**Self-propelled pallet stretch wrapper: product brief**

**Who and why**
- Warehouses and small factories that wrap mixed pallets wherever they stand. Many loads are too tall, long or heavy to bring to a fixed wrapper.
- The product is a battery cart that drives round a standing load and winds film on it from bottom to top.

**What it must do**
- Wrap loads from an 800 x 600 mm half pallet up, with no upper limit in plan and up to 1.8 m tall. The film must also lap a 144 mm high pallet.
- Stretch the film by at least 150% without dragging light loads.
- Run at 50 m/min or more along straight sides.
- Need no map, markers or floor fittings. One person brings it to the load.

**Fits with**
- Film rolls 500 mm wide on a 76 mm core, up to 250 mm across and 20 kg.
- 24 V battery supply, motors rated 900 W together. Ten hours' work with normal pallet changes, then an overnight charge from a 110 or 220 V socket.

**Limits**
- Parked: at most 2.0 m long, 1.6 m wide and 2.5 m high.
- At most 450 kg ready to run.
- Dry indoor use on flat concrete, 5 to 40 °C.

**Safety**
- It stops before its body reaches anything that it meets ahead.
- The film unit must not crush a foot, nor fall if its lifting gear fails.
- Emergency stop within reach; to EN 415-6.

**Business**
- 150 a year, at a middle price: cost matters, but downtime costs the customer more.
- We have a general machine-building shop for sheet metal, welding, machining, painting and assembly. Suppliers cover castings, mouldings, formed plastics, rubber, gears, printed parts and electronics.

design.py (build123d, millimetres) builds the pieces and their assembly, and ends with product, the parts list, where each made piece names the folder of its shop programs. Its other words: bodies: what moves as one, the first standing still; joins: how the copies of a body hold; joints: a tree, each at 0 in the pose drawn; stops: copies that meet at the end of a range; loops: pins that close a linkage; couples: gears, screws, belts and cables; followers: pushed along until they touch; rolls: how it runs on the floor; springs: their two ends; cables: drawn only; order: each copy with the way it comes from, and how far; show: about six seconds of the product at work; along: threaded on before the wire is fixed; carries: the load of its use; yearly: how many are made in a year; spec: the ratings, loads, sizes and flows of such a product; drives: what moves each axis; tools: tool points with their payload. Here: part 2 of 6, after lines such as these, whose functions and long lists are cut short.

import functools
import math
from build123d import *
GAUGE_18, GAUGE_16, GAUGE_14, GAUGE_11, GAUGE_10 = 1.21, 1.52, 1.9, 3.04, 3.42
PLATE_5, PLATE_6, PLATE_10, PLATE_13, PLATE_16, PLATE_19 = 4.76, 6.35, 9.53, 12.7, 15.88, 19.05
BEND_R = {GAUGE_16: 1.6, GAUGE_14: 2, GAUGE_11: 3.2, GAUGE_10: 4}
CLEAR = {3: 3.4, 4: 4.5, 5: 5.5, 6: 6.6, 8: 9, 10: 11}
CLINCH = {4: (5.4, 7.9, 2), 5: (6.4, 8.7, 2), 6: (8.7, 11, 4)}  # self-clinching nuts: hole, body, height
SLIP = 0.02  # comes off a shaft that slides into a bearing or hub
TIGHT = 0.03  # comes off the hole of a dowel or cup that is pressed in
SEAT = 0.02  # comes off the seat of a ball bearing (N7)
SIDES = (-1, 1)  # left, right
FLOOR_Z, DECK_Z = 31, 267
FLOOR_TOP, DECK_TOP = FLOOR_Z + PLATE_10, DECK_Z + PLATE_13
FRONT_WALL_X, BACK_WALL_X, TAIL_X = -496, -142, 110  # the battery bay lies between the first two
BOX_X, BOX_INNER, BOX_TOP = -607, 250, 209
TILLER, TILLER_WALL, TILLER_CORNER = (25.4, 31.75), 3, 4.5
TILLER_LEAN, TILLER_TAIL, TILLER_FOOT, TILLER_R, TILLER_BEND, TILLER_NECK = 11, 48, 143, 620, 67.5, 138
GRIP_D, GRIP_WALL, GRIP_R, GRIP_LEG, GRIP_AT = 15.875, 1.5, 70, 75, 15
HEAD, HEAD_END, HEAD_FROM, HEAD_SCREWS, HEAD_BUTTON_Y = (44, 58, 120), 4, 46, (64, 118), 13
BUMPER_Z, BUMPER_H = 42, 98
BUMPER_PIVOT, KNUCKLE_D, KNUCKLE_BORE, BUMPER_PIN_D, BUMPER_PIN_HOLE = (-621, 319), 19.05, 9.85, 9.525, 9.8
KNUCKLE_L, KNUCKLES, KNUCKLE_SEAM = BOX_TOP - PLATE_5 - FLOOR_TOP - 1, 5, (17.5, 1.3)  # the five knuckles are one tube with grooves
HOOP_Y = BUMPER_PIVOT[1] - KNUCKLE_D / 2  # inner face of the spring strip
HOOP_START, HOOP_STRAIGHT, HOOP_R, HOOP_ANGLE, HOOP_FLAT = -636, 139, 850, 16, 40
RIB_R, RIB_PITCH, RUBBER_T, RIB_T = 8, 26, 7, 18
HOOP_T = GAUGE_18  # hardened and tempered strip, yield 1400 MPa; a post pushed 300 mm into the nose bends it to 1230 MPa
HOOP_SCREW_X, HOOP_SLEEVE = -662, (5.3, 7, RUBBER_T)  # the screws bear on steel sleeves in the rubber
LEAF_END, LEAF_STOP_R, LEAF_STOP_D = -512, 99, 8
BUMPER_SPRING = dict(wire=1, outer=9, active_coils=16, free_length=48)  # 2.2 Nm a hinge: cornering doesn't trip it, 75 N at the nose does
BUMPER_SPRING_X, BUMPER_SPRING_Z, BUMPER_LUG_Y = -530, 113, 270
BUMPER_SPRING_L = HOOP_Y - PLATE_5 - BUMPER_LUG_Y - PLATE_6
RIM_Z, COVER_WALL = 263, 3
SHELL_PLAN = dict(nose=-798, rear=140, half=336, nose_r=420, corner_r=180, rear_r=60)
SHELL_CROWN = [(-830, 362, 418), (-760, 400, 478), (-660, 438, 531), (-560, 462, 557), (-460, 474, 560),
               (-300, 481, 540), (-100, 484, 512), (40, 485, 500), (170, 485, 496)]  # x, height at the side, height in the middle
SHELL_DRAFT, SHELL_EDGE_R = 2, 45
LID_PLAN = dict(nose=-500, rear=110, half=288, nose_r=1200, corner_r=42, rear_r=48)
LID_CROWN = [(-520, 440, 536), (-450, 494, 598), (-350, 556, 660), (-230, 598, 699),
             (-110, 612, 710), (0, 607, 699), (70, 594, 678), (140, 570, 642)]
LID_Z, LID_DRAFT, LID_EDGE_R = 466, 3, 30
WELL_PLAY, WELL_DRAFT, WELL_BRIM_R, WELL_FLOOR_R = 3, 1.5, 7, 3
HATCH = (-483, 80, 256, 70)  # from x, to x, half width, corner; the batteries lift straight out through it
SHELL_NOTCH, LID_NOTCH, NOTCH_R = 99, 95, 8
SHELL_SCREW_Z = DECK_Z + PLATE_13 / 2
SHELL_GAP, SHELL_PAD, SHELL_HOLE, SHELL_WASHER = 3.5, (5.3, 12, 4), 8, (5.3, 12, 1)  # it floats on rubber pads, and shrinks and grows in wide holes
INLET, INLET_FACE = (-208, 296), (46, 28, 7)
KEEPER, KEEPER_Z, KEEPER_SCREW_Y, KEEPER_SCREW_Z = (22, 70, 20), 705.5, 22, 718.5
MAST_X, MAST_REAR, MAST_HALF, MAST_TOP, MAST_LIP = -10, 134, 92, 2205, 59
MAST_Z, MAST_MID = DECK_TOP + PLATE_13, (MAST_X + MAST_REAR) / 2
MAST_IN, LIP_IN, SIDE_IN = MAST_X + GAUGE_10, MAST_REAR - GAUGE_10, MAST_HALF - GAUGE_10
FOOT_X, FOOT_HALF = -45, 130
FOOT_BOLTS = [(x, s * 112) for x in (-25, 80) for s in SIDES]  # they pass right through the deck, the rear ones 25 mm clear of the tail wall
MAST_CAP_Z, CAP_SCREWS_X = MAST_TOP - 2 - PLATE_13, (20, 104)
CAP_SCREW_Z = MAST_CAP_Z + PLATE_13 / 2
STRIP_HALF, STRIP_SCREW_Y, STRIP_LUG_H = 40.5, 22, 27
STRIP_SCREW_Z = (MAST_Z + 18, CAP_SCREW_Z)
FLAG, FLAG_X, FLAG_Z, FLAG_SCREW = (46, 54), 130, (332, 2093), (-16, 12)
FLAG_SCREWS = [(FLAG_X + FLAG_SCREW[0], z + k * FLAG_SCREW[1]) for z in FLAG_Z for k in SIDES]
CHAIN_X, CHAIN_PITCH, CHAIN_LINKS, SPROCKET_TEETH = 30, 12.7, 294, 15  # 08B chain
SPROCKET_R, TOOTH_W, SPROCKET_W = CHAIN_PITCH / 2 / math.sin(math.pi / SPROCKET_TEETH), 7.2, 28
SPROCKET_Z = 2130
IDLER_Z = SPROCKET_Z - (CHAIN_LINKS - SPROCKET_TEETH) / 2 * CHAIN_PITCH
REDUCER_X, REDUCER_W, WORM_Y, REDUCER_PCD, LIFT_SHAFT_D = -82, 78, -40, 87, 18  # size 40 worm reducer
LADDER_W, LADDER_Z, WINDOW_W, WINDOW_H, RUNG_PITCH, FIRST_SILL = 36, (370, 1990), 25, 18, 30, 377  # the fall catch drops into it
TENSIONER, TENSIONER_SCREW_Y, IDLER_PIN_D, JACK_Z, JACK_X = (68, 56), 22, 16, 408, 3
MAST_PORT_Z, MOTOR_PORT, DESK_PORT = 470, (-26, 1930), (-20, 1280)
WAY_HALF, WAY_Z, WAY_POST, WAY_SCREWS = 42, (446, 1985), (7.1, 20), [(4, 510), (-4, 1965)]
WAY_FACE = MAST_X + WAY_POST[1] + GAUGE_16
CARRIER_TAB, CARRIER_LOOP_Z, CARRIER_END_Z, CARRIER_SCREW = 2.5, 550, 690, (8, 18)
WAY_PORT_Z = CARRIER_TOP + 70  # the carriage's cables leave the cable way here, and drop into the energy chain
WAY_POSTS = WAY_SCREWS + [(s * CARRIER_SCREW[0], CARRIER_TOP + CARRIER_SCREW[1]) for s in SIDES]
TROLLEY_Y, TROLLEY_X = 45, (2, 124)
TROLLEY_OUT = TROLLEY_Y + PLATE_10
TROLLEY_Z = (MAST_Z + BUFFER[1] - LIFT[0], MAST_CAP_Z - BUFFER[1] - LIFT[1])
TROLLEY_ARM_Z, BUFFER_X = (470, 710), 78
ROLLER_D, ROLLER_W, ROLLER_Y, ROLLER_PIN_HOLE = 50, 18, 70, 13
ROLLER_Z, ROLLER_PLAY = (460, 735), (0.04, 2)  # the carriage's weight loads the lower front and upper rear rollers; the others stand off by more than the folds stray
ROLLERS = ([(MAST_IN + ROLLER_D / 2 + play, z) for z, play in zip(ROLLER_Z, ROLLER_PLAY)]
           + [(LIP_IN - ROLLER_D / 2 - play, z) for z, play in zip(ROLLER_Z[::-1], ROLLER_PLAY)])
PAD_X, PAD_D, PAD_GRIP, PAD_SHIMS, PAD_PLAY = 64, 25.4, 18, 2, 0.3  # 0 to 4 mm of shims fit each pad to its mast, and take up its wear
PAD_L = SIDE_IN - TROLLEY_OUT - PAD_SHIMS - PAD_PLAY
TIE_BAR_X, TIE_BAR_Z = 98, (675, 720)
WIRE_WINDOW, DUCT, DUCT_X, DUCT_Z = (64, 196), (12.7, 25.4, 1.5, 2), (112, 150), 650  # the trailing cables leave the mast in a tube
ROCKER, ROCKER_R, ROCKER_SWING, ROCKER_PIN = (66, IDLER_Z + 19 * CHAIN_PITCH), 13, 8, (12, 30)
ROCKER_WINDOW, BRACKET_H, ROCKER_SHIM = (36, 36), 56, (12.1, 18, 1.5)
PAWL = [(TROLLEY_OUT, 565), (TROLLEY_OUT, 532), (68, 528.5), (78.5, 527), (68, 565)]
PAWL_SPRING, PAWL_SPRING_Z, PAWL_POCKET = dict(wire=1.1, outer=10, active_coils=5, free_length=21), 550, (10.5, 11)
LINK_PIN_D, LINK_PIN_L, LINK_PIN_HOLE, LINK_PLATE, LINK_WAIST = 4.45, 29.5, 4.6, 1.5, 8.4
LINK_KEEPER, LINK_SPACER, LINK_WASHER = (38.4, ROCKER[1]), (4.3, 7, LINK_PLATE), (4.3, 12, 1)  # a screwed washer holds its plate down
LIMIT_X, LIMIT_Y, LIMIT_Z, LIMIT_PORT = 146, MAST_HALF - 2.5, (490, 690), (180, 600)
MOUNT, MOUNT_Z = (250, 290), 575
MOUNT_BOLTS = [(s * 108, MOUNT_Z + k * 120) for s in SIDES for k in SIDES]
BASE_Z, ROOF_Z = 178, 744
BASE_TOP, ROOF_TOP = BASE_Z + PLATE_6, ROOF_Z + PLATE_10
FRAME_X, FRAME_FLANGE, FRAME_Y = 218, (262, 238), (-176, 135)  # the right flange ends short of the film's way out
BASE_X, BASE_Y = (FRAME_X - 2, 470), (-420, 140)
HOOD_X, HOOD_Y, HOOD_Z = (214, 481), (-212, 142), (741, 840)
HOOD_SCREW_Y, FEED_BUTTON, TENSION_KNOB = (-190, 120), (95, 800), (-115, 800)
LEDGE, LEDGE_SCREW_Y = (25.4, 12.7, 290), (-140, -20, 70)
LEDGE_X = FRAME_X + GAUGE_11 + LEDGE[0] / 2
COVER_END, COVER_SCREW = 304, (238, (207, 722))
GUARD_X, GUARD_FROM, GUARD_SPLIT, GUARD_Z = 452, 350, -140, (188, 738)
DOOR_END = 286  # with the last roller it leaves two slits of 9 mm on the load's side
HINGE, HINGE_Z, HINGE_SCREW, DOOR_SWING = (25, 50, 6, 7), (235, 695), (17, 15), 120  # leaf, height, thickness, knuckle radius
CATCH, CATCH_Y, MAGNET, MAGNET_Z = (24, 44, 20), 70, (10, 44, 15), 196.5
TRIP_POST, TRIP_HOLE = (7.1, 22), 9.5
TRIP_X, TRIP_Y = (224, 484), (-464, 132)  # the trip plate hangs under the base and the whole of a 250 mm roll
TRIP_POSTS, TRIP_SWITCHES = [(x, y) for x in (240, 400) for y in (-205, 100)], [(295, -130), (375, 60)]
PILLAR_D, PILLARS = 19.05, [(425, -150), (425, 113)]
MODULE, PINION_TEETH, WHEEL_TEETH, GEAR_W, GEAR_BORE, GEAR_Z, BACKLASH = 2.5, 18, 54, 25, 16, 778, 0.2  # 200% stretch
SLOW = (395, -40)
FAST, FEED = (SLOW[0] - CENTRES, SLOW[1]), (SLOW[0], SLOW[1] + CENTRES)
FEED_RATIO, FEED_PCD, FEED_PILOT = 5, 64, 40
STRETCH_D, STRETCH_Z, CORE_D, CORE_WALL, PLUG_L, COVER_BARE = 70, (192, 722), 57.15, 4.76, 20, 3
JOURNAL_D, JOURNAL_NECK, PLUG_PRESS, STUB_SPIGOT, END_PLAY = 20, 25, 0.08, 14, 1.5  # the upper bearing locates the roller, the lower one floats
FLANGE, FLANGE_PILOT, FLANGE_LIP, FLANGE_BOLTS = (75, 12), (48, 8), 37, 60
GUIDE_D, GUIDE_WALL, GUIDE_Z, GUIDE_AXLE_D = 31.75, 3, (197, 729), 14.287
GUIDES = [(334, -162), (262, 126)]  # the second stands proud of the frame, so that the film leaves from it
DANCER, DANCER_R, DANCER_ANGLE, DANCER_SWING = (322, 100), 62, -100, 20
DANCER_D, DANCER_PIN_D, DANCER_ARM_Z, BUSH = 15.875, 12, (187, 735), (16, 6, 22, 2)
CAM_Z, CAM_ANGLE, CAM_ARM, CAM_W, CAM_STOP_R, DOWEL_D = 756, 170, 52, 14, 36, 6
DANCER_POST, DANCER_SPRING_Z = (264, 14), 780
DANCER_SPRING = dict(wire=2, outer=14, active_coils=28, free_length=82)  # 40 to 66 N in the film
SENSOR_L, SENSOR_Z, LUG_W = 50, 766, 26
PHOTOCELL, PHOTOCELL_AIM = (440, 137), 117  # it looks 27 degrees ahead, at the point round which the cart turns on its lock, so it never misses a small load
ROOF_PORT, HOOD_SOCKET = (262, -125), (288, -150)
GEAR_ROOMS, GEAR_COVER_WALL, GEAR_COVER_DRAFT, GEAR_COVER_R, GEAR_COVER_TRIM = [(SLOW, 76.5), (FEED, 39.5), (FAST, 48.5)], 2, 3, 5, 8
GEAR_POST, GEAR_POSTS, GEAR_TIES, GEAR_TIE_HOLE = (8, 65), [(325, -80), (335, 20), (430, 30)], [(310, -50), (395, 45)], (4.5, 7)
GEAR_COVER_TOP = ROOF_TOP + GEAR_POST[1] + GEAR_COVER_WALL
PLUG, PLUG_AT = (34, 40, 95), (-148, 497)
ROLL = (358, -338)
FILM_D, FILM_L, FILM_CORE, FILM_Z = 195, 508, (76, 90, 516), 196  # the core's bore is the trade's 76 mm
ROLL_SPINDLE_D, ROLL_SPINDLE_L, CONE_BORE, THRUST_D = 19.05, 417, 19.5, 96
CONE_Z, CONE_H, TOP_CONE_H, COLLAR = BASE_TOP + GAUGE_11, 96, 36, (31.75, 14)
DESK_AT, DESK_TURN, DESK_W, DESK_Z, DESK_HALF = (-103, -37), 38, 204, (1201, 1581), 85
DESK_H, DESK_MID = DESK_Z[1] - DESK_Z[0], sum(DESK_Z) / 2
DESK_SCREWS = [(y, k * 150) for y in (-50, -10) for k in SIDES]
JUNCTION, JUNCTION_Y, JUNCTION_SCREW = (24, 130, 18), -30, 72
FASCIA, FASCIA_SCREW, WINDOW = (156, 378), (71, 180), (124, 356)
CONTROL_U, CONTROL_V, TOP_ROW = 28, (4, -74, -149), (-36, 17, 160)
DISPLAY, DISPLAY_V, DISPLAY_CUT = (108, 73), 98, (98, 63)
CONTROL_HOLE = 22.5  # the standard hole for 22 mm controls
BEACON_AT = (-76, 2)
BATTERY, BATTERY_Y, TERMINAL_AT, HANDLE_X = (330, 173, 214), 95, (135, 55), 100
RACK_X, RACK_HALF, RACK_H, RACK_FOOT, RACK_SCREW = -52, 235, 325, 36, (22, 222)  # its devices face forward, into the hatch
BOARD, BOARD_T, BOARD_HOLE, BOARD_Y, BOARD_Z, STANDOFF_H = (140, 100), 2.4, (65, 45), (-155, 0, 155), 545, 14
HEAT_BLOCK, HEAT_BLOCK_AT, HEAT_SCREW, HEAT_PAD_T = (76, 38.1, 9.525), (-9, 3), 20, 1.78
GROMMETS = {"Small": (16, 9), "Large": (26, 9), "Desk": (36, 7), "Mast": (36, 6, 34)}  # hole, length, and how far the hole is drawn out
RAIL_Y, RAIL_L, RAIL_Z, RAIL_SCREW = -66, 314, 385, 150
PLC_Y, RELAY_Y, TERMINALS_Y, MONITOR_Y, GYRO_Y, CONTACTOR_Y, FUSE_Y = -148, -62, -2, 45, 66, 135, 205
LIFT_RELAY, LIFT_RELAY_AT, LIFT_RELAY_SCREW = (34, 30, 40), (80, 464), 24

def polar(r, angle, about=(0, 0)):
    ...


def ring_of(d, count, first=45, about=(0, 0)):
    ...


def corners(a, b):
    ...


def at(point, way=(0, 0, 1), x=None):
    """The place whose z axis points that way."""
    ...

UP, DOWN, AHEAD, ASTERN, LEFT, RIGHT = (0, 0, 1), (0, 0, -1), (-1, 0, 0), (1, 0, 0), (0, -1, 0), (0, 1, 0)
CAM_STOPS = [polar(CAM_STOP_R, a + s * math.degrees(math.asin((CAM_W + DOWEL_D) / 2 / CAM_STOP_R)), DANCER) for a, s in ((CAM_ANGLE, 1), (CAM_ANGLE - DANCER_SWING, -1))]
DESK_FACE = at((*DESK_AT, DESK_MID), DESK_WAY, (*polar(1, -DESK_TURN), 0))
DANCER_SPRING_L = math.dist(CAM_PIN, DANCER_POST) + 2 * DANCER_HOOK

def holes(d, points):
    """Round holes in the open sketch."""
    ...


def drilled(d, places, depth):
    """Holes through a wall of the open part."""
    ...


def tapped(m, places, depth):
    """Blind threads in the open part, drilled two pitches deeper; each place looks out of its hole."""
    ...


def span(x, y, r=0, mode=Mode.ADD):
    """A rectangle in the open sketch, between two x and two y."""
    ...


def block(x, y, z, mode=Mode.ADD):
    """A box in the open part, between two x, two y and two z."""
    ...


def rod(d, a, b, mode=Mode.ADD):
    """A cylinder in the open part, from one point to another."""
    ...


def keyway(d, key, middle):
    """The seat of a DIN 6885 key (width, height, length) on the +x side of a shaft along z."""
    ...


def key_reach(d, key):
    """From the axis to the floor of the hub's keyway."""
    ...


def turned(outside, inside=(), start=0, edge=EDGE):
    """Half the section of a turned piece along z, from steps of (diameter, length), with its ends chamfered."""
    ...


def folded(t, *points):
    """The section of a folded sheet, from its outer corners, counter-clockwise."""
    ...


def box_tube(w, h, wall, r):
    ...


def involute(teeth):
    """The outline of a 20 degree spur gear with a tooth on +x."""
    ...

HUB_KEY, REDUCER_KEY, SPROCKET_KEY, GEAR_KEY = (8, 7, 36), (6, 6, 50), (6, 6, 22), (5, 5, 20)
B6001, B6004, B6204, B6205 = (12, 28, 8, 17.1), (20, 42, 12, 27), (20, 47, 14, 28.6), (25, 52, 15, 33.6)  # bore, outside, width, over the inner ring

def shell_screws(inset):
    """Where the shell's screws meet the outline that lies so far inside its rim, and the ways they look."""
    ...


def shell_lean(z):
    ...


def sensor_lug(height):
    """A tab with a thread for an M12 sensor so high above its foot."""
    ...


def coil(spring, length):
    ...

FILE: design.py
def make_switch_head():
    thick, wide, long = HEAD
    socket = TILLER_NECK - HEAD_FROM
    with BuildPart() as part:
        with BuildSketch():
            RectangleRounded(thick, wide, 16)
        extrude(amount=long)
        fillet(part.edges().group_by(Axis.Z)[0], 5)
        fillet(part.edges().group_by(Axis.Z)[-1], 5)
        with BuildSketch():
            RectangleRounded(TILLER[0] + 0.6, TILLER[1] + 0.6, TILLER_CORNER)
        extrude(amount=socket, mode=Mode.SUBTRACT)
        with BuildSketch(Plane.XY.offset(socket)):
            RectangleRounded(TILLER[0] - 5, wide - 12, 6)
        extrude(amount=long - socket - HEAD_END, mode=Mode.SUBTRACT)
        with BuildSketch(Plane.XZ):
            SlotCenterPoint((0, 0), (0, GRIP_AT + GRIP_R - HEAD_FROM), GRIP_D + 6)
        extrude(amount=wide, both=True, mode=Mode.SUBTRACT)
        drilled(16.3, [at((0, s * HEAD_BUTTON_Y, long)) for s in SIDES], 5)
        with Locations(*[at((thick / 2, 0, z - HEAD_FROM), ASTERN) for z in HEAD_SCREWS]):
            CounterBoreHole(CLEAR[3] / 2, 3.5, 4, 12)
    return part.part


# ================================================================ bumper
HOOP_KNEE = polar(HOOP_R, -90 - HOOP_ANGLE, (HOOP_START - HOOP_STRAIGHT, HOOP_R - HOOP_Y))
HOOP_BROW = polar(HOOP_FLAT, 180 - HOOP_ANGLE, HOOP_KNEE)
HOOP_NOSE_R = -HOOP_BROW[1] / math.cos(math.radians(HOOP_ANGLE))
HOOP_SCREW_Z = [BUMPER_H / 2 + k * RIB_PITCH for k in SIDES]


def hoop_path():
    """The inner face of the hoop, from the left hinge round the nose to the right one."""
    flip = lambda p: (p[0], -p[1])
    start, bow = (HOOP_START, -HOOP_Y), (HOOP_START - HOOP_STRAIGHT, -HOOP_Y)
    with BuildLine() as path:
        for f in (tuple, flip):
            Line(f(start), f(bow))
            TangentArc(f(bow), f(HOOP_KNEE), tangent=(-1, 0))
            Line(f(HOOP_KNEE), f(HOOP_BROW))
        TangentArc(HOOP_BROW, flip(HOOP_BROW), tangent=polar(1, 180 - HOOP_ANGLE))
    return path.wire()


def hoop_screws():
    """The screws' places on the hoop's inner face, looking outward: four at its ends, then four at its brows."""
    x, y = polar(HOOP_FLAT / 2, 180 - HOOP_ANGLE, HOOP_KNEE)
    return ([at((HOOP_SCREW_X, s * HOOP_Y, z), (0, s, 0)) for s in SIDES for z in HOOP_SCREW_Z]
            + [at((x, -s * y, z), (*polar(1, s * (90 + HOOP_ANGLE)), 0)) for s in SIDES for z in HOOP_SCREW_Z])


HOOP_END = Plane((HOOP_START, -HOOP_Y, 0), x_dir=LEFT, z_dir=AHEAD)  # x outward, y up


def make_bumper_strip():
    path, screws = hoop_path(), hoop_screws()
    with BuildPart() as part:
        with BuildSketch(HOOP_END):
            span((0, HOOP_T), (0, BUMPER_H))
        sweep(path=path)
        drilled(CLEAR[5], screws, 2 * HOOP_T)
    return part.part


def make_bumper_knuckle():
    knuckle = (KNUCKLE_D, (KNUCKLE_L - (KNUCKLES - 1) * KNUCKLE_SEAM[1]) / KNUCKLES)
    with BuildPart() as part:
        revolve(turned([knuckle, KNUCKLE_SEAM] * (KNUCKLES - 1) + [knuckle], [(KNUCKLE_BORE, KNUCKLE_L)]), Axis.Z)
    return part.part


def make_bumper_leaf():
    with BuildPart() as part:
        with BuildSketch(Plane.XZ):
            span((HOOP_SCREW_X - 16, LEAF_END), (2, BUMPER_H - 2), 3)  # the tail presses the switch when the hoop is pushed in
            holes(CLEAR[5], [(HOOP_SCREW_X, z) for z in HOOP_SCREW_Z])
            with Locations((BUMPER_SPRING_X, BUMPER_SPRING_Z - BUMPER_Z)):
                SlotOverall(9, 6, mode=Mode.SUBTRACT)  # the spring's guide screw passes here
        extrude(amount=PLATE_5 / 2, both=True)
    return part.part


def make_bumper_lug():
    with BuildPart() as part:
        with BuildSketch(Plane.XZ) as sketch:
            span((-12, FRONT_WALL_X - BUMPER_SPRING_X), (-13, 13))
            fillet(sketch.vertices().group_by(Axis.X)[0], 6)
            holes(5, [(0, 0)])
        extrude(amount=PLATE_6 / 2, both=True)
    return part.part


def pressing_coil(spring, length):
    with BuildPart() as part:
        with BuildSketch():
            Circle(spring["outer"] / 2)
            Circle(spring["outer"] / 2 - spring["wire"], mode=Mode.SUBTRACT)
        extrude(amount=length)
    return part.part


def make_bumper_spring():
    return pressing_coil(BUMPER_SPRING, BUMPER_SPRING_L)


def make_bumper_pin():
    end, groove = (BUMPER_PIN_D, 3), (8, 1.05)
    with BuildPart() as part:
        revolve(turned([end, groove, (BUMPER_PIN_D, BOX_TOP - FLOOR_Z + 0.8), groove, end], start=-4.85), Axis.Z)
    return part.part


# ================================================================ covers
def plan(nose, rear, half, nose_r, corner_r, rear_r, inset=0.0):
    """A cover's outline from above."""
    r, w = nose_r - inset, half - inset
    x = nose + nose_r - math.sqrt(r * r - w * w)
    with BuildSketch() as outline:
        with BuildLine():
            ThreePointArc((x, w), (nose + inset, 0), (x, -w))
            Polyline((x, -w), (rear - inset, -w), (rear - inset, w), (x, w))
        make_face()
        fillet(outline.vertices().group_by(Axis.X)[0], corner_r - inset)
        fillet(outline.vertices().group_by(Axis.X)[-1], rear_r - inset)
    return outline.sketch


def dome(outline, crown, z, draft, edge_r, inset, below):
    """A drafted body on an outline at height z, under a crowned roof, with its shoulder rounded; it runs on below z."""
    roof = Face.make_surface_from_array_of_points(
        [[(x, (outline["half"] + 10) * k / 4, top + (side - top) * (k / 4) ** 2) for k in range(-4, 5)] for x, side, top in crown], tol=0.5, min_deg=3, max_deg=5)
    if inset:
        under = lambda u, v: roof.position_at(u, v) - (n := roof.normal_at(u, v)) * math.copysign(inset, n.Z)
        roof = Face.make_surface_from_array_of_points([[under(u / 16, v / 16) for v in range(17)] for u in range(17)], tol=0.02, min_deg=3, max_deg=5)
    foot = Plane.XY.offset(z - below) * plan(**outline, inset=inset - below * math.tan(math.radians(draft)))
    with BuildPart() as part:
        extrude(foot, 360, taper=draft)
        add(Solid.extrude(roof, (0, 0, 400)), mode=Mode.SUBTRACT)
        fillet(part.faces().sort_by(Axis.Z)[-1].edges(), edge_r - inset)
    return part.part


def shell_form(inset=0.0, below=0):
    """The shell's outside, or with an inset its inside, with the well in which the lid sits."""
    skin = dome(SHELL_PLAN, SHELL_CROWN, RIM_Z, SHELL_DRAFT, SHELL_EDGE_R, inset, below)
    well = Plane.XY.offset(LID_Z - inset) * plan(**LID_PLAN, inset=-WELL_PLAY - inset)
    with BuildPart() as part:
        add(skin)
        extrude(well, 200, taper=-WELL_DRAFT, mode=Mode.SUBTRACT)
        fillet(part.edges(Select.LAST).filter_by(lambda e: e.bounding_box().min.Z > LID_Z + 2), WELL_BRIM_R - inset)
        fillet(part.faces().filter_by(Plane.XY).sort_by(Axis.Z)[-1].edges(), WELL_FLOOR_R + inset)
    return part.part


def lid_form(inset=0.0):
    return dome(LID_PLAN, LID_CROWN, LID_Z, LID_DRAFT, LID_EDGE_R, inset, 30)


INLET_PLACE = Location((INLET[0], SHELL_PLAN["half"] - shell_lean(INLET[1]), INLET[1]), (SHELL_DRAFT - 90, 0, 0))


def make_shell():
    outside, inside = shell_form(), shell_form(COVER_WALL)
    with BuildPart() as part:
        add(outside)
        add(inside, mode=Mode.SUBTRACT)
        with BuildSketch(Plane.XY.offset(LID_Z + 1)):
            span(HATCH[:2], (-HATCH[2], HATCH[2]), HATCH[3])
        extrude(amount=-2 * COVER_WALL, mode=Mode.SUBTRACT)
        block((MAST_MID, 2 * MAST_REAR), (-SHELL_NOTCH, SHELL_NOTCH), (RIM_Z - 1, LID_Z + 60), Mode.SUBTRACT)
        drilled(SHELL_HOLE, [at((*p, SHELL_SCREW_Z), way) for p, way in shell_screws(0)], 2 * COVER_WALL)
        drilled(CONTROL_HOLE, [INLET_PLACE], 2 * COVER_WALL)
    return part.part


def make_lid():
    outside, inside = lid_form(), lid_form(COVER_WALL)
    with BuildPart() as part:
        add(outside)
        add(inside, mode=Mode.SUBTRACT)
        split(bisect_by=Plane.XY.offset(LID_Z))
        with BuildSketch(Plane.XY.offset(LID_Z - 1)):
            span((MAST_X - 3, 2 * MAST_REAR), (-LID_NOTCH, LID_NOTCH), NOTCH_R)
        extrude(amount=300, mode=Mode.SUBTRACT)
    return part.part


def make_lid_keeper():
    with BuildPart() as part:
        extrude(Plane.XZ * folded(GAUGE_14, (-KEEPER[0], 0), (0, 0), (0, KEEPER[2])), KEEPER[1] / 2, both=True)
        drilled(CLEAR[5], [at((0, s * KEEPER_SCREW_Y, KEEPER_SCREW_Z - KEEPER_Z), ASTERN) for s in SIDES], 2 * GAUGE_14)
    return part.part


# ================================================================ mast and lift
def make_mast():
    front = lambda y, z: at((MAST_X, y, z - MAST_Z), AHEAD)
    flank = lambda x, s, z: at((x, s * MAST_HALF, z - MAST_Z), (0, s, 0))
    wall = 2 * GAUGE_10
    with BuildPart() as part:
        extrude(folded(GAUGE_10, (MAST_REAR, MAST_LIP), (MAST_REAR, MAST_HALF), (MAST_X, MAST_HALF), (MAST_X, -MAST_HALF), (MAST_REAR, -MAST_HALF), (MAST_REAR, -MAST_LIP)), MAST_TOP - MAST_Z)
        drilled(32, [front(0, SPROCKET_Z)], wall)
        drilled(CLEAR[8], [front(*p) for p in ring_of(REDUCER_PCD, 4, 45, (0, SPROCKET_Z))], wall)
        drilled(CLINCH[6][0], [front(y, DESK_MID + z) for y, z in DESK_SCREWS], wall)
        drilled(CLINCH[4][0], [front(JUNCTION_Y, DESK_MID + k * JUNCTION_SCREW) for k in SIDES], wall)
        drilled(CLINCH[5][0], [front(s * KEEPER_SCREW_Y, KEEPER_SCREW_Z) for s in SIDES], wall)
        drilled(GROMMETS["Desk"][0], [front(*DESK_PORT)], wall)
        drilled(GROMMETS["Large"][0], [front(*MOTOR_PORT)], wall)
        drilled(WAY_POST[0], [front(*p) for p in WAY_POSTS], wall)
        drilled(CLEAR[5], [flank(x, s, CAP_SCREW_Z) for x in CAP_SCREWS_X for s in SIDES], wall)
        drilled(CLINCH[5][0], [flank(x, -1, z) for x, z in FLAG_SCREWS], wall)
        with BuildSketch(Plane.YZ.offset(MAST_X)):
            with Locations(*[(s * TENSIONER_SCREW_Y, IDLER_Z - MAST_Z) for s in SIDES]):
                SlotOverall(30, CLEAR[8], rotation=90)
            with Locations((0, MAST_PORT_Z - MAST_Z)):
                SlotCenterToCenter(GROMMETS["Mast"][2], GROMMETS["Mast"][0])
        extrude(amount=GAUGE_10, mode=Mode.SUBTRACT)
    return part.part


def make_cable_way():
    edge = MAST_IN + 0.5
    with BuildPart() as part:
        extrude(Plane.XY.offset(WAY_Z[0]) * folded(GAUGE_16, (edge, -WAY_HALF), (WAY_FACE, -WAY_HALF), (WAY_FACE, WAY_HALF), (edge, WAY_HALF)), WAY_Z[1] - WAY_Z[0])
        drilled(CLEAR[4], [at((WAY_FACE, *p), ASTERN) for p in WAY_POSTS], 2 * GAUGE_16)
        with BuildSketch(Plane.YZ.offset(WAY_FACE)):
            with Locations((0, WAY_PORT_Z)):
                SlotCenterToCenter(GROMMETS["Mast"][2], GROMMETS["Mast"][0], rotation=90)
        extrude(amount=-GAUGE_16, mode=Mode.SUBTRACT)
    return part.part


def make_catch_ladder():
    with BuildPart() as part:
        with BuildSketch(Plane.XZ):
            span((-LADDER_W / 2, LADDER_W / 2), LADDER_Z)
            with Locations((0, FIRST_SILL)):
                with GridLocations(1, RUNG_PITCH, 1, int((LADDER_Z[1] - FIRST_SILL) / RUNG_PITCH), align=(Align.CENTER, Align.MIN)):
                    RectangleRounded(WINDOW_W, WINDOW_H, 1.5, align=(Align.CENTER, Align.MIN), mode=Mode.SUBTRACT)
        extrude(amount=PLATE_6)
    return part.part


LIFT_BUFFERS = [(BUFFER_X, s * (TROLLEY_Y + PLATE_10 / 2)) for s in SIDES]


def make_mast_foot():
    with BuildPart() as part:
        with BuildSketch():
            span((FOOT_X, MAST_REAR), (-FOOT_HALF, FOOT_HALF), 8)
            holes(CLEAR[10], FOOT_BOLTS)
            holes(8, LIFT_BUFFERS)
        extrude(amount=PLATE_13)
    return part.part


def make_strip_lug():
    with BuildPart() as part:
        with BuildSketch(Plane.YZ):
            span((-STRIP_HALF + 4, STRIP_HALF - 4), (0, STRIP_LUG_H))
            holes(5, [(s * STRIP_SCREW_Y, STRIP_SCREW_Z[0] - MAST_Z) for s in SIDES])
        extrude(amount=PLATE_6)
    return part.part


def make_mast_cap():
    half, rear = SIDE_IN - 0.04, MAST_REAR - GAUGE_11  # the open channel springs on to it
    with BuildPart() as part:
        with BuildSketch():
            span((MAST_IN + 0.5, LIP_IN - 0.5), (-half, half), BEND_R[GAUGE_10] + 1)
            span((MAST_MID, rear), (-STRIP_HALF, STRIP_HALF))
            holes(8, LIFT_BUFFERS)
        extrude(amount=PLATE_13)
        tapped(5, [at((x, s * half, PLATE_13 / 2), (0, s, 0)) for x in CAP_SCREWS_X for s in SIDES], 11)
        tapped(5, [at((rear, s * STRIP_SCREW_Y, PLATE_13 / 2), ASTERN) for s in SIDES], 11)
    return part.part


def make_cover_strip():
    with BuildPart() as part:
        with BuildSketch(Plane.YZ):
            span((-STRIP_HALF, STRIP_HALF), (5, MAST_TOP - MAST_Z), 3)
            holes(CLEAR[5], [(s * STRIP_SCREW_Y, z - MAST_Z) for s in SIDES for z in STRIP_SCREW_Z])
        extrude(amount=GAUGE_11)
    return part.part


def make_limit_flag():
    with BuildPart() as part:
        with BuildSketch(Plane.XZ) as sketch:
            Rectangle(*FLAG)
            chamfer(sketch.vertices().group_by(Axis.X)[-1], 10)
            with Locations(*[(FLAG_SCREW[0], k * FLAG_SCREW[1]) for k in SIDES]):
                SlotOverall(12, CLEAR[5], rotation=90, mode=Mode.SUBTRACT)
        extrude(amount=GAUGE_14)
    return part.part


LIFT_SHAFT_X = REDUCER_X + REDUCER_W / 2  # the collar's front face
LIFT_COLLAR = (22.225, CHAIN_X + TOOTH_W / 2 - SPROCKET_W - LIFT_SHAFT_X)
LIFT_FILLET = 1  # the chain bends the shaft most at the collar's front face; the radius lies in the chamfer of the reducer's bore
LIFT_KEYS = [(REDUCER_KEY, -REDUCER_W / 2), (SPROCKET_KEY, LIFT_COLLAR[1] + SPROCKET_W / 2)]


def make_lift_shaft():
    """From bar that is sold quenched and tempered, about 30 HRC."""
    d, front, rear = LIFT_SHAFT_D - SLIP, REDUCER_W - 0.5, SPROCKET_W - 0.5
    with BuildPart() as part:
        revolve(turned([(d, front), LIFT_COLLAR, (d, rear)], start=-front), Axis.Z)
        fillet(part.edges().filter_by(GeomType.CIRCLE).sort_by_distance((0, 0, 0))[0], LIFT_FILLET)
        tapped(6, [at((0, 0, -front), DOWN), at((0, 0, LIFT_COLLAR[1] + rear))], 16)
        for key, middle in LIFT_KEYS:
            keyway(LIFT_SHAFT_D, key, middle)
    return part.part


def make_tensioner():
    with BuildPart() as part:
        with BuildSketch(Plane.YZ):
            RectangleRounded(*TENSIONER, 4)
            holes(14, [(0, 0)])
            holes(8, [(s * TENSIONER_SCREW_Y, 0) for s in SIDES])
        extrude(amount=PLATE_13)
    return part.part


IDLER_W = 18


def make_idler_pin():
    collar = CHAIN_X - IDLER_W / 2 - MAST_IN - PLATE_13
    with BuildPart() as part:
        revolve(turned([(13.8, 12), (22.225, collar), (IDLER_PIN_D - SLIP, IDLER_W + 0.1), (12, 1.35), (IDLER_PIN_D - SLIP, 3)], start=-12), Axis.Z)
    return part.part


def make_jack_lug():
    with BuildPart() as part:
        with BuildSketch():
            span((MAST_IN, JACK_X + 13), (-13, 13))
            holes(8, [(JACK_X, 0)])
        extrude(amount=PLATE_10)
    return part.part


# ================================================================ trolley
def make_trolley_side():
    with BuildPart() as part:
        with BuildSketch(Plane.XZ):
            span(TROLLEY_X, TROLLEY_Z, 6)
            span((TROLLEY_X[1] - 10, FRAME_X - PLATE_10), TROLLEY_ARM_Z)
            with Locations((CHAIN_X, ROCKER[1])):
                RectangleRounded(*ROCKER_WINDOW, 3, mode=Mode.SUBTRACT)
            span(WIRE_WINDOW, (DUCT_Z - DUCT[1] / 2 - 0.04, DUCT_Z + DUCT[1] / 2 + 0.04), 10, Mode.SUBTRACT)
            holes(ROLLER_PIN_HOLE, ROLLERS)
            holes(6, [(PAD_X, z) for z in ROLLER_Z])
            holes(12, [(LIMIT_X, z) for z in LIMIT_Z])
            holes(16, [LIMIT_PORT])  # for the limit switches' leads
        extrude(amount=PLATE_10 / 2, both=True)
    return part.part


def make_tie_bar():
    """It holds the trolley's sides apart inside the mast, and carries the energy chain's end."""
    with BuildPart() as part:
        with BuildSketch(Plane.YZ):
            span((-TROLLEY_Y, TROLLEY_Y), TIE_BAR_Z)
            holes(4, [(s * CARRIER_SCREW[0], CARRIER_END_Z + CARRIER_SCREW[1]) for s in SIDES])
        extrude(amount=PLATE_6)
    return part.part


def make_cable_duct():
    with BuildPart() as part:
        extrude(Plane.YZ * box_tube(*DUCT), DUCT_X[1] - DUCT_X[0])
    return part.part


def make_chain_bracket():
    """The rocker's bearing; it bridges the window in the trolley's right side."""
    foot = TROLLEY_OUT - ROCKER[0]
    with BuildPart() as part:
        with BuildSketch(Plane.YZ) as sketch:
            Polygon((foot, -BRACKET_H / 2), (foot + 8, -BRACKET_H / 2), (ROCKER_R, -12), (ROCKER_R, 12), (foot + 8, BRACKET_H / 2), (foot, BRACKET_H / 2), align=None)
            fillet(sketch.vertices().group_by(Axis.X)[-1], 8)
            holes(ROCKER_PIN[0] + 0.1, [(0, 0)])
        extrude(amount=PLATE_16 / 2, both=True)
    return part.part


def make_trolley_mount():
    with BuildPart() as part:
        with BuildSketch(Plane.YZ):
            RectangleRounded(*MOUNT, 10)
            RectangleRounded(84, 180, 12, mode=Mode.SUBTRACT)
            for s in SIDES:
                span((s * 68, s * 100), (-90, 90), 12, Mode.SUBTRACT)
            holes(CLEAR[10], [(y, z - MOUNT_Z) for y, z in MOUNT_BOLTS])
        extrude(amount=PLATE_10)
    return part.part


LINK_PINS = [(SPROCKET_R, ROCKER[1] + k * CHAIN_PITCH / 2) for k in SIDES]

def make_chain_anchor():
    """One of the rocker's two cheeks, on each side of the chain."""
    (y, z), inner, heel = ROCKER, SPROCKET_R - 8, TROLLEY_OUT + 4
    with BuildPart() as part:
        with BuildSketch(Plane.YZ) as sketch:
            Polygon((inner, z + ROCKER_R), (inner, z - ROCKER_R), (heel, z - ROCKER_R), (heel, PAWL[1][1] + 6), (y + 2, PAWL[1][1] + 6),
                    (y + 2, PAWL[0][1]), (y + ROCKER_R, z - 8), (y + ROCKER_R, z + ROCKER_R), align=None)
            fillet(sketch.vertices().filter_by(lambda v: v.Y > PAWL[0][1] + 1), 4)
            holes(ROCKER_PIN[0] + 0.1, [ROCKER])
            holes(LINK_PIN_HOLE, LINK_PINS)
            holes(4, [LINK_KEEPER])
        extrude(amount=PLATE_5 / 2, both=True)
    return part.part


def make_catch_pawl():
    r, deep = PAWL_POCKET[0] / 2, PAWL_POCKET[1]
    with BuildPart() as part:
        with BuildSketch(Plane.YZ):
            Polygon(*PAWL, align=None)
        extrude(amount=PLATE_19 / 2, both=True)
        rod(2 * r, (0, TROLLEY_OUT, PAWL_SPRING_Z), (0, TROLLEY_OUT + deep, PAWL_SPRING_Z), Mode.SUBTRACT)
        with Locations(at((0, TROLLEY_OUT + deep, PAWL_SPRING_Z), RIGHT)):
            Cone(r, 0, 0.6 * r, align=(Align.CENTER, Align.CENTER, Align.MIN), mode=Mode.SUBTRACT)
    return part.part


def make_pawl_spring():
    return pressing_coil(PAWL_SPRING, PAWL_POCKET[1])


def make_roller_pin():
    seat = B6001[0] - SLIP
    with BuildPart() as part:
        revolve(turned([(ROLLER_PIN_HOLE - 0.2, 9), (15.875, ROLLER_Y - B6001[2] / 2 - TROLLEY_OUT), (seat, B6001[2] + 0.1), (9, 1.15), (seat, 3)], start=-9), Axis.Z)
    return part.part


def make_trolley_roller():
    """Its lip keeps it from creeping outward off the bearing, and its hub, next to the trolley's side, from creeping inward."""
    lip, hub = (ROLLER_W - B6001[2]) / 2, ROLLER_Y - ROLLER_W / 2 - TROLLEY_OUT - 0.8
    with BuildPart() as part:
        revolve(turned([(36, hub), (ROLLER_D, ROLLER_W)], [(24, hub + lip), (B6001[1] - 0.1, ROLLER_W - lip)], -ROLLER_W / 2 - hub), Axis.Z)
    return part.part


def make_side_pad():
    with BuildPart() as part:
        revolve(turned([(PAD_D, PAD_L)], [(CLEAR[6], PAD_GRIP), (13, PAD_L - PAD_GRIP)]), Axis.Z)
    return part.part


# ================================================================ film carriage
FLANGE_SCREWS = [(x, y + s * FLANGE_BOLTS / 2) for x, y in (SLOW, FAST) for s in SIDES]
MAGNET_X = GUARD_X - GAUGE_14 - MAGNET[0]
CATCH_SCREWS = [(MAGNET_X - CATCH[0] / 2, CATCH_Y + s * 14) for s in SIDES]
MAGNET_SCREWS = [at((GUARD_X, CATCH_Y + s * 14, MAGNET_Z), ASTERN) for s in SIDES]


def countersunk(m, places):
    """Seats for ISO 10642 heads in the open part."""
    with Locations(*places):
        CounterSinkHole(CLEAR[m] / 2, 1.12 * m, PLATE_10, 90)


def make_carriage_base():
    with BuildPart() as part:
        with BuildSketch():
            span(BASE_X, BASE_Y, 4)
            holes(STUB_SPIGOT, [SLOW, FAST])
            holes(BUSH[0], [DANCER])
            holes(4, CATCH_SCREWS)
            holes(TRIP_HOLE, TRIP_POSTS)
            holes(12, TRIP_SWITCHES)
            holes(CLEAR[10], [ROLL])
        extrude(amount=PLATE_6)
        for m, points in ((6, GUIDES), (8, PILLARS)):
            countersunk(m, [at((*p, 0), DOWN) for p in points])
    return part.part


def make_trip_plate():
    with BuildPart() as part:
        with BuildSketch():
            span(TRIP_X, TRIP_Y, 8)
            holes(TRIP_POST[0], TRIP_POSTS)
            holes(22, [ROLL])  # clears the head of the spindle's screw
        extrude(amount=GAUGE_11)
    return part.part


def hood_screws(inset):
    return [at((x - k * inset, y, ROOF_Z + PLATE_10 / 2), (k, 0, 0)) for x, k in zip(HOOD_X, SIDES) for y in HOOD_SCREW_Y]


def make_carriage_roof():
    gap = GAUGE_16 + 0.3
    with BuildPart() as part:
        with BuildSketch():
            span((HOOD_X[0] + gap, HOOD_X[1] - gap), (HOOD_Y[0] + 2.5, HOOD_Y[1] - 2.5), 3)
            holes(FLANGE_PILOT[0], [SLOW, FAST])  # these two and the motor's are bored in one setting: they fix both meshes
            holes(6, FLANGE_SCREWS)
            holes(CLEAR[8], PILLARS + [(LEDGE_X, y) for y in LEDGE_SCREW_Y])
            holes(FEED_PILOT + SLIP, [FEED])
            holes(CLEAR[6], ring_of(FEED_PCD, 4, 45, FEED))
            holes(BUSH[0], [DANCER])
            holes(DOWEL_D - TIGHT, CAM_STOPS)
            holes(6, [DANCER_POST])
            holes(26, [ROOF_PORT])
            holes(12, [HOOD_SOCKET])
            holes(5, GEAR_POSTS)
        extrude(amount=PLATE_10)
        countersunk(6, [at((*p, PLATE_10)) for p in GUIDES])
        tapped(5, [Pos(0, 0, -ROOF_Z) * p for p in hood_screws(gap)], 12)
    return part.part


PLUG_SCREW = PLUG[2] / 2 + 7


def make_carriage_frame():
    web = lambda y, z: at((FRAME_X, y, z - BASE_TOP), AHEAD)
    with BuildPart() as part:
        extrude(folded(GAUGE_11, (FRAME_FLANGE[1], FRAME_Y[1]), (FRAME_X, FRAME_Y[1]), (FRAME_X, FRAME_Y[0]), (FRAME_FLANGE[0], FRAME_Y[0])), ROOF_Z - BASE_TOP)
        drilled(CLEAR[10], [web(*p) for p in MOUNT_BOLTS], 2 * GAUGE_11)
        drilled(22, [web(*PLUG_AT)], 2 * GAUGE_11)
        drilled(CLEAR[4], [web(PLUG_AT[0], PLUG_AT[1] + k * PLUG_SCREW) for k in SIDES], 2 * GAUGE_11)
        drilled(CLINCH[5][0], [at((COVER_SCREW[0], FRAME_Y[0], z - BASE_TOP), LEFT) for z in COVER_SCREW[1]], 2 * GAUGE_11)
    return part.part


def make_frame_doubler():
    with BuildPart() as part:
        with BuildSketch(Plane.YZ):
            RectangleRounded(32, MOUNT[1], 4)
            holes(10, [(0, z - MOUNT_Z) for _, z in MOUNT_BOLTS[:2]])
        extrude(amount=PLATE_10)
    return part.part


def make_frame_ledge():
    with BuildPart() as part:
        block((-LEDGE[0] / 2, LEDGE[0] / 2), (sum(FRAME_Y) / 2 - LEDGE[2] / 2, sum(FRAME_Y) / 2 + LEDGE[2] / 2), (-LEDGE[1], 0))
        drilled(8, [at((0, y, 0)) for y in LEDGE_SCREW_Y], LEDGE[1])
    return part.part


def make_side_cover():
    with BuildPart() as part:
        with BuildSketch(Plane.XZ):
            span((FRAME_X + 3, COVER_END), (GUARD_Z[0] + 2, GUARD_Z[1]), 2)  # it slides in over the trip plate's screws
            holes(CLEAR[5], [(COVER_SCREW[0], z) for z in COVER_SCREW[1]])
        extrude(amount=GAUGE_14)
    return part.part


def hinge_screws(s):
    return [at((GUARD_X, GUARD_SPLIT + s * HINGE_SCREW[0], z + k * HINGE_SCREW[1]), ASTERN) for z in HINGE_Z for k in SIDES]


def make_guard_post():
    with BuildPart() as part:
        extrude(Plane.XY.offset(BASE_TOP) * folded(GAUGE_11, (GUARD_FROM, FRAME_Y[0] - 2), (GUARD_X, FRAME_Y[0] - 2), (GUARD_X, GUARD_SPLIT - 2)), ROOF_Z - BASE_TOP)
        drilled(CLINCH[4][0], hinge_screws(-1), 2 * GAUGE_11)
    return part.part


def make_guard_door():
    with BuildPart() as part:
        extrude(Plane.XY.offset(GUARD_Z[0]) * folded(GAUGE_14, (GUARD_X, GUARD_SPLIT + 2), (GUARD_X, FRAME_Y[1]), (DOOR_END, FRAME_Y[1])), GUARD_Z[1] - GUARD_Z[0])
        drilled(CLINCH[4][0], hinge_screws(1), 2 * GAUGE_14)
        drilled(CLEAR[4], MAGNET_SCREWS, 2 * GAUGE_14)
    return part.part


def make_hood():
    (x0, x1), (y0, y1), (z0, z1), t = HOOD_X, HOOD_Y, HOOD_Z, GAUGE_16
    bend, seam = BEND_R[t] + t, t + 0.2
    with BuildPart() as part:
        extrude(Plane.XZ.offset(bend - y1) * folded(t, (x1, z0), (x1, z1), (x0, z1), (x0, z0)), y1 - y0 - 2 * bend)
        extrude(Plane.YZ.offset(x0 + bend) * folded(t, (y1, z0), (y1, z1), (y0, z1), (y0, z0)), x1 - x0 - 2 * bend)
        for x in (x0, x1 - t):
            block((x, x + t), (y0 + seam, y1 - seam), (z0, z1 - bend - 1))
        for y in (y0, y1 - t):
            block((x0 + seam, x1 - seam), (y, y + t), (z0, z1 - bend - 1))
        drilled(CLEAR[5], hood_screws(0), 2 * t)
        drilled(20, [at((PHOTOCELL[0] + (y1 - PHOTOCELL[1]) / math.tan(math.radians(PHOTOCELL_AIM)), y1, SENSOR_Z), RIGHT)], 2 * t)
        drilled(CONTROL_HOLE, [at((x1, *p), ASTERN) for p in (FEED_BUTTON, TENSION_KNOB)], 2 * t)
    return part.part


def gear_cover_form(wall=0):
    """The cover's inside, or with a wall its outside: a drafted triangle whose corners are rounded about the three gears. It runs on below the trimmed rim."""
    sides = [math.degrees(math.atan2(b[1] - a[1], b[0] - a[0]) - math.acos((ra - rb) / math.dist(a, b))) for (a, ra), (b, rb) in zip(GEAR_ROOMS, GEAR_ROOMS[1:] + GEAR_ROOMS[:1])]
    turns = [(after - before) % 360 / 2 for before, after in zip(sides[-1:] + sides, sides)]
    tips = [polar((r + wall) / math.cos(math.radians(turn)), side - turn, centre) for (centre, r), side, turn in zip(GEAR_ROOMS, sides, turns)]
    with BuildPart() as part:
        with BuildSketch(Plane.XY.offset(ROOF_TOP - GEAR_COVER_TRIM)) as outline:
            Polygon(*tips, align=None)
            for tip, (_, r) in zip(tips, GEAR_ROOMS):
                fillet(outline.vertices().sort_by_distance(tip)[0], r + wall)
        extrude(amount=GEAR_COVER_TRIM + GEAR_POST[1] + wall, taper=GEAR_COVER_DRAFT)
        fillet(part.faces().sort_by(Axis.Z)[-1].edges(), GEAR_COVER_R + wall)
    return part.part


def make_gear_cover():
    outside, inside = gear_cover_form(GEAR_COVER_WALL), gear_cover_form()
    with BuildPart() as part:
        add(outside)
        add(inside, mode=Mode.SUBTRACT)
        split(bisect_by=Plane.XY.offset(ROOF_TOP + 1))
        drilled(CLEAR[5], [Pos(*p, GEAR_COVER_TOP) for p in GEAR_POSTS], 2 * GEAR_COVER_WALL)
        drilled(GEAR_TIE_HOLE[0], [Pos(*polar(s * GEAR_TIE_HOLE[1], 135, p), GEAR_COVER_TOP) for p in GEAR_TIES for s in SIDES], 2 * GEAR_COVER_WALL)  # for cable ties
    return part.part


def make_pillar():
    with BuildPart() as part:
        revolve(turned([(PILLAR_D, ROOF_Z - BASE_TOP)]), Axis.Z)
        tapped(8, [at((0, 0, 0), DOWN), at((0, 0, ROOF_Z - BASE_TOP))], 23)
    return part.part


def make_sensor_lug():
    return sensor_lug(SENSOR_Z - ROOF_TOP)


STRETCH_L, CORE_SEAT = STRETCH_Z[1] - STRETCH_Z[0], B6205[1] - SEAT
LOWER_BEARING_Z = STRETCH_Z[0] + PLUG_L - B6205[2]


def make_stretch_core():
    """Bored alike at both ends: the journal is pressed into one, and the lower bearing into the other."""
    seat = (CORE_SEAT, PLUG_L)
    with BuildPart() as part:
        revolve(turned([(CORE_D, STRETCH_L)], [seat, (CORE_D - 2 * CORE_WALL, STRETCH_L - 2 * PLUG_L), seat]), Axis.Z)
    return part.part


def make_stretch_cover():
    """Vulcanised on the core, whose bare ends centre it in the mould."""
    with BuildPart() as part:
        with BuildSketch(Plane.XY.offset(COVER_BARE)):
            Circle(STRETCH_D / 2)
            Circle(CORE_D / 2, mode=Mode.SUBTRACT)
        extrude(amount=STRETCH_L - 2 * COVER_BARE)
    return part.part


def make_lower_journal():
    """A stub that stands in the base."""
    collar = LOWER_BEARING_Z - END_PLAY - BASE_TOP
    with BuildPart() as part:
        revolve(turned([(STUB_SPIGOT - 0.05, PLATE_5), (31.75, collar), (B6205[0] - SLIP, B6205[2] + 2 * END_PLAY)], start=-PLATE_5, edge=1), Axis.Z)
    return part.part


JOURNAL_KEY_Z = GEAR_Z + GEAR_W / 2 - STRETCH_Z[1]


def make_upper_journal():
    steps = [(CORE_SEAT + PLUG_PRESS, PLUG_L), (JOURNAL_NECK, ROOF_TOP - STRETCH_Z[1]), (JOURNAL_D - SLIP, GEAR_Z - ROOF_TOP - 0.5), (GEAR_BORE - SLIP, GEAR_W)]
    with BuildPart() as part:
        revolve(turned(steps, start=-PLUG_L), Axis.Z)
        tapped(6, [at((0, 0, GEAR_Z + GEAR_W - 0.5 - STRETCH_Z[1]))], 16)
        keyway(GEAR_BORE, GEAR_KEY, JOURNAL_KEY_Z)
    return part.part


def make_flange_housing():
    """Its pilot sits in the roof; the bearing lies on its lip, under the washers of its two screws."""
    with BuildPart() as part:
        revolve(turned([(FLANGE_PILOT[0] - SLIP, FLANGE_PILOT[1]), FLANGE], [(FLANGE_LIP, FLANGE_PILOT[1]), (B6004[1] - SEAT, B6004[2])], -FLANGE_PILOT[1]), Axis.Z)
        drilled(CLEAR[6], [at((0, s * FLANGE_BOLTS / 2, 0)) for s in SIDES], FLANGE[1])
    return part.part


def make_gear_spacer():
    length = GEAR_Z - ROOF_TOP - B6004[2]
    with BuildPart() as part:
        revolve(turned([(25.4, length)], [(JOURNAL_D + 0.2, length)]), Axis.Z)
    return part.part


def gear(teeth):
    outline = involute(teeth)
    with BuildPart() as part:
        with BuildSketch():
            add(outline)
            holes(GEAR_BORE, [(0, 0)])
            span((0, key_reach(GEAR_BORE, GEAR_KEY)), (-GEAR_KEY[0] / 2, GEAR_KEY[0] / 2), mode=Mode.SUBTRACT)
        extrude(amount=GEAR_W)
    return part.part


def make_gear_wheel():
    return gear(WHEEL_TEETH)


def make_pinion():
    return gear(PINION_TEETH)


GUIDE_L = GUIDE_Z[1] - GUIDE_Z[0]


def make_guide_roller():
    seat = (B6001[1] - SEAT, B6001[2])
    with BuildPart() as part:
        revolve(turned([(GUIDE_D, GUIDE_L)], [seat, (GUIDE_D - 2 * GUIDE_WALL, GUIDE_L - 2 * seat[1]), seat], edge=0.3), Axis.Z)
    return part.part


def roller_axle(z0, z1):
    low, high, seat = GUIDE_Z[0] + B6001[2], GUIDE_Z[1] - B6001[2], B6001[0] + 0.01
    with BuildPart() as part:
        revolve(turned([(seat, low - z0), (GUIDE_AXLE_D, high - low), (seat, z1 - high)]), Axis.Z)
        tapped(6, [at((0, 0, 0), DOWN), at((0, 0, z1 - z0))], 16)
    return part.part


def make_guide_axle():
    return roller_axle(BASE_TOP, ROOF_Z)


def make_dancer_axle():
    return roller_axle(DANCER_ARM_Z[0] + PLATE_6, DANCER_ARM_Z[1])


def make_dancer_shaft():
    low, high, pin = BASE_TOP + BUSH[3], ROOF_Z - BUSH[3] - 0.6, DANCER_PIN_D - 0.04
    with BuildPart() as part:
        revolve(turned([(pin, low - BASE_Z), (DANCER_D, high - low), (pin, CAM_Z + PLATE_13 - high)]), Axis.Z)
        drilled(4, [at((0, 0, CAM_Z + PLATE_13 / 2 - BASE_Z), RIGHT)], DANCER_PIN_D)
    return part.part


def make_dancer_arm():
    """Its countersink faces -z; the upper arm lies the other way up."""
    with BuildPart() as part:
        with BuildSketch():
            SlotCenterPoint((DANCER_R / 2, 0), (DANCER_R, 0), 28)
            holes(DANCER_D + 0.2, [(0, 0)])
        extrude(amount=PLATE_6)
        countersunk(6, [at((DANCER_R, 0, 0), DOWN)])
    return part.part


def make_dancer_cam():
    """The lobe is off centre, so that its gap to the sensor tells the dancer's angle."""
    with BuildPart() as part:
        with BuildSketch():
            with Locations((-3, 6)):
                Circle(19)
            SlotCenterPoint((CAM_ARM / 2, 0), (CAM_ARM, 0), CAM_W)
            holes(DANCER_PIN_D, [(0, 0)])
            holes(6, [(CAM_ARM, 0)])
        extrude(amount=PLATE_13)
        drilled(4, [at((0, 0, PLATE_13 / 2), RIGHT)], CAM_ARM)
    return part.part


def make_dancer_spring():
    return coil(DANCER_SPRING, DANCER_SPRING_L)


def make_roll_spindle():
    with BuildPart() as part:
        revolve(turned([(ROLL_SPINDLE_D, ROLL_SPINDLE_L)]), Axis.Z)
        tapped(10, [at((0, 0, 0), DOWN)], 22)
        tapped(8, [at((0, 0, ROLL_SPINDLE_L))], 20)
    return part.part


def make_thrust_disc():
    with BuildPart() as part:
        with BuildSketch():
            Circle(THRUST_D / 2)
            holes(CLEAR[10], [(0, 0)])
        extrude(amount=GAUGE_11)
    return part.part


def make_lower_cone():
    bore, seat, flange = CONE_BORE / 2, FILM_CORE[0] / 2 - 0.05, FILM_Z - CONE_Z
    with BuildPart() as part:
        with BuildSketch(Plane.XZ):
            Polygon((bore, 0), (THRUST_D / 2 - 2, 0), (THRUST_D / 2 - 2, flange), (seat, flange), (seat, 68), (20, CONE_H), (bore, CONE_H), align=None)
        revolve(axis=Axis.Z)
    return part.part


def make_upper_cone():
    socket, r = ROLL_SPINDLE_D / 2 + 0.05, FILM_CORE[0] / 2 - 1
    with BuildPart() as part:
        with BuildSketch(Plane.XZ):
            Polygon((socket, -18), (r, -18), (r, -10), (20, TOP_CONE_H - 18), (CLEAR[8] / 2, TOP_CONE_H - 18), (CLEAR[8] / 2, 0), (socket, 0), align=None)
        revolve(axis=Axis.Z)
    return part.part


def make_spindle_collar():
    with BuildPart() as part:
        revolve(turned([COLLAR], [(ROLL_SPINDLE_D + 0.05, COLLAR[1])]), Axis.Z)
        rod(6, (0, 0, COLLAR[1] / 2), (COLLAR[0], 0, COLLAR[1] / 2), Mode.SUBTRACT)
    return part.part


# ================================================================ control box
def desk_corners(inset=0.0):
    """The box from above, so far inside its skin: on the mast at the far side, round its face, and back to the mast."""
    wall, face = MAST_X - GAUGE_14, polar(inset, 90 - DESK_TURN, DESK_AT)
    left, right = polar(DESK_W / 2 - inset, 180 - DESK_TURN, face), polar(DESK_W / 2 - inset, -DESK_TURN, face)
    slope, far = math.tan(math.radians(90 - DESK_TURN)), DESK_HALF - inset
    return [(wall, far), (left[0] + (far - left[1]) / slope, far), left, right, (wall, right[1] + (wall - right[0]) * slope)]


def make_desk_wrap():
    *points, (x, y) = desk_corners()
    face = Plane(Pos(0, 0, -DESK_MID) * DESK_FACE)
    with BuildPart() as part:
        extrude(folded(GAUGE_14, *points, (x, y)), DESK_H / 2, both=True)
        with BuildSketch(face):
            RectangleRounded(*WINDOW, 5)
            with Locations(*corners(*FASCIA_SCREW)):
                Circle(CLINCH[4][0] / 2)
        extrude(amount=-GAUGE_14, mode=Mode.SUBTRACT)
    return part.part


def make_desk_back():
    with BuildPart() as part:
        with BuildSketch(Plane.YZ):
            span((desk_corners()[-1][1] - 1, DESK_HALF), (-DESK_H / 2, DESK_H / 2))
            holes(CLEAR[6], DESK_SCREWS)
            holes(GROMMETS["Desk"][0], [(DESK_PORT[0], DESK_PORT[1] - DESK_MID)])
            holes(CLEAR[4], [(JUNCTION_Y, k * JUNCTION_SCREW) for k in SIDES])
        extrude(amount=GAUGE_14)
    return part.part


def desk_end(ports):
    with BuildPart() as part:
        with BuildSketch() as sketch:
            Polygon(*desk_corners(GAUGE_14 + 0.04), align=None)
            fillet(sketch.vertices().filter_by(lambda v: v.X < MAST_X - 5), BEND_R[GAUGE_14] + 0.5)
            for d, p in ports:
                holes(d, [p])
        extrude(amount=GAUGE_14)
    return part.part


def make_desk_top():
    return desk_end([(CONTROL_HOLE, BEACON_AT)])


def make_desk_bottom():
    return desk_end([(4, BEACON_AT)])  # drain


CONTROLS = [(TOP_ROW[0], TOP_ROW[2]), (TOP_ROW[1], TOP_ROW[2])] + [(s * CONTROL_U, v) for v in CONTROL_V for s in SIDES]


def make_fascia():
    with BuildPart() as part:
        with BuildSketch():
            RectangleRounded(*FASCIA, 3)
            holes(CLEAR[4], corners(*FASCIA_SCREW))
            holes(CONTROL_HOLE, CONTROLS)
            with Locations((0, DISPLAY_V)):
                Rectangle(*DISPLAY_CUT, mode=Mode.SUBTRACT)
        extrude(amount=GAUGE_14)
    return part.part


# ================================================================ electrics
def make_battery_strap():
    half = BATTERY_Y + BATTERY[1] / 2 + BEND_R[GAUGE_11] + GAUGE_11
    with BuildPart() as part:
        extrude(Plane.YZ * folded(GAUGE_11, (half, -25), (half, GAUGE_11), (-half, GAUGE_11), (-half, -25)), 25, both=True)
        drilled(CLEAR[8], [at((0, 0, 0))], 2 * GAUGE_11)
    return part.part


BOARD_POSTS = [(y + u, BOARD_Z + v) for y in BOARD_Y for u, v in corners(*BOARD_HOLE)]
RACK_SCREWS = ([(RAIL_Y + s * RAIL_SCREW, RAIL_Z) for s in SIDES] + [(CONTACTOR_Y + s * 34, RAIL_Z) for s in SIDES] + [(FUSE_Y, RAIL_Z + s * 48) for s in SIDES]
               + [(LIFT_RELAY_AT[0] + s * LIFT_RELAY_SCREW, LIFT_RELAY_AT[1]) for s in SIDES])
HEAT_BLOCKS = [(y - HEAT_BLOCK_AT[0], BOARD_Z + HEAT_BLOCK_AT[1]) for y in BOARD_Y]
HEAT_SCREWS = [(y + s * HEAT_SCREW, z) for y, z in HEAT_BLOCKS for s in SIDES]


def make_rack():
    face = lambda y, z: at((0, y, z - DECK_TOP), AHEAD)
    with BuildPart() as part:
        extrude(Plane.XZ * folded(GAUGE_11, (0, RACK_H), (0, 0), (RACK_FOOT, 0)), RACK_HALF, both=True)
        block((-1, RACK_FOOT), (-FOOT_HALF - 10, FOOT_HALF + 10), (0, 20), Mode.SUBTRACT)  # over the mast's foot
        drilled(CLEAR[6], [at((RACK_SCREW[0], s * RACK_SCREW[1], 0)) for s in SIDES], 2 * GAUGE_11)
        drilled(4.2, [face(*p) for p in BOARD_POSTS], 2 * GAUGE_11)
        drilled(CLINCH[4][0], [face(*p) for p in RACK_SCREWS], 2 * GAUGE_11)
        drilled(CLEAR[4], [face(*p) for p in HEAT_SCREWS], 2 * GAUGE_11)
        with BuildSketch(Plane.YZ):
            with Locations((0, MAST_PORT_Z - DECK_TOP)):
                SlotCenterToCenter(GROMMETS["Mast"][2], GROMMETS["Mast"][0])
        extrude(amount=GAUGE_11, mode=Mode.SUBTRACT)
    return part.part


def make_heat_block():
    with BuildPart() as part:
        with BuildSketch():
            Rectangle(*HEAT_BLOCK[:2])
            holes(4, [(s * HEAT_SCREW, 0) for s in SIDES])
        extrude(amount=HEAT_BLOCK[2])
    return part.part


def make_speed_board():
    with BuildPart() as part:
        with BuildSketch():
            Rectangle(*BOARD)
            holes(3.2, corners(*BOARD_HOLE))
        extrude(amount=BOARD_T)
    return part.part
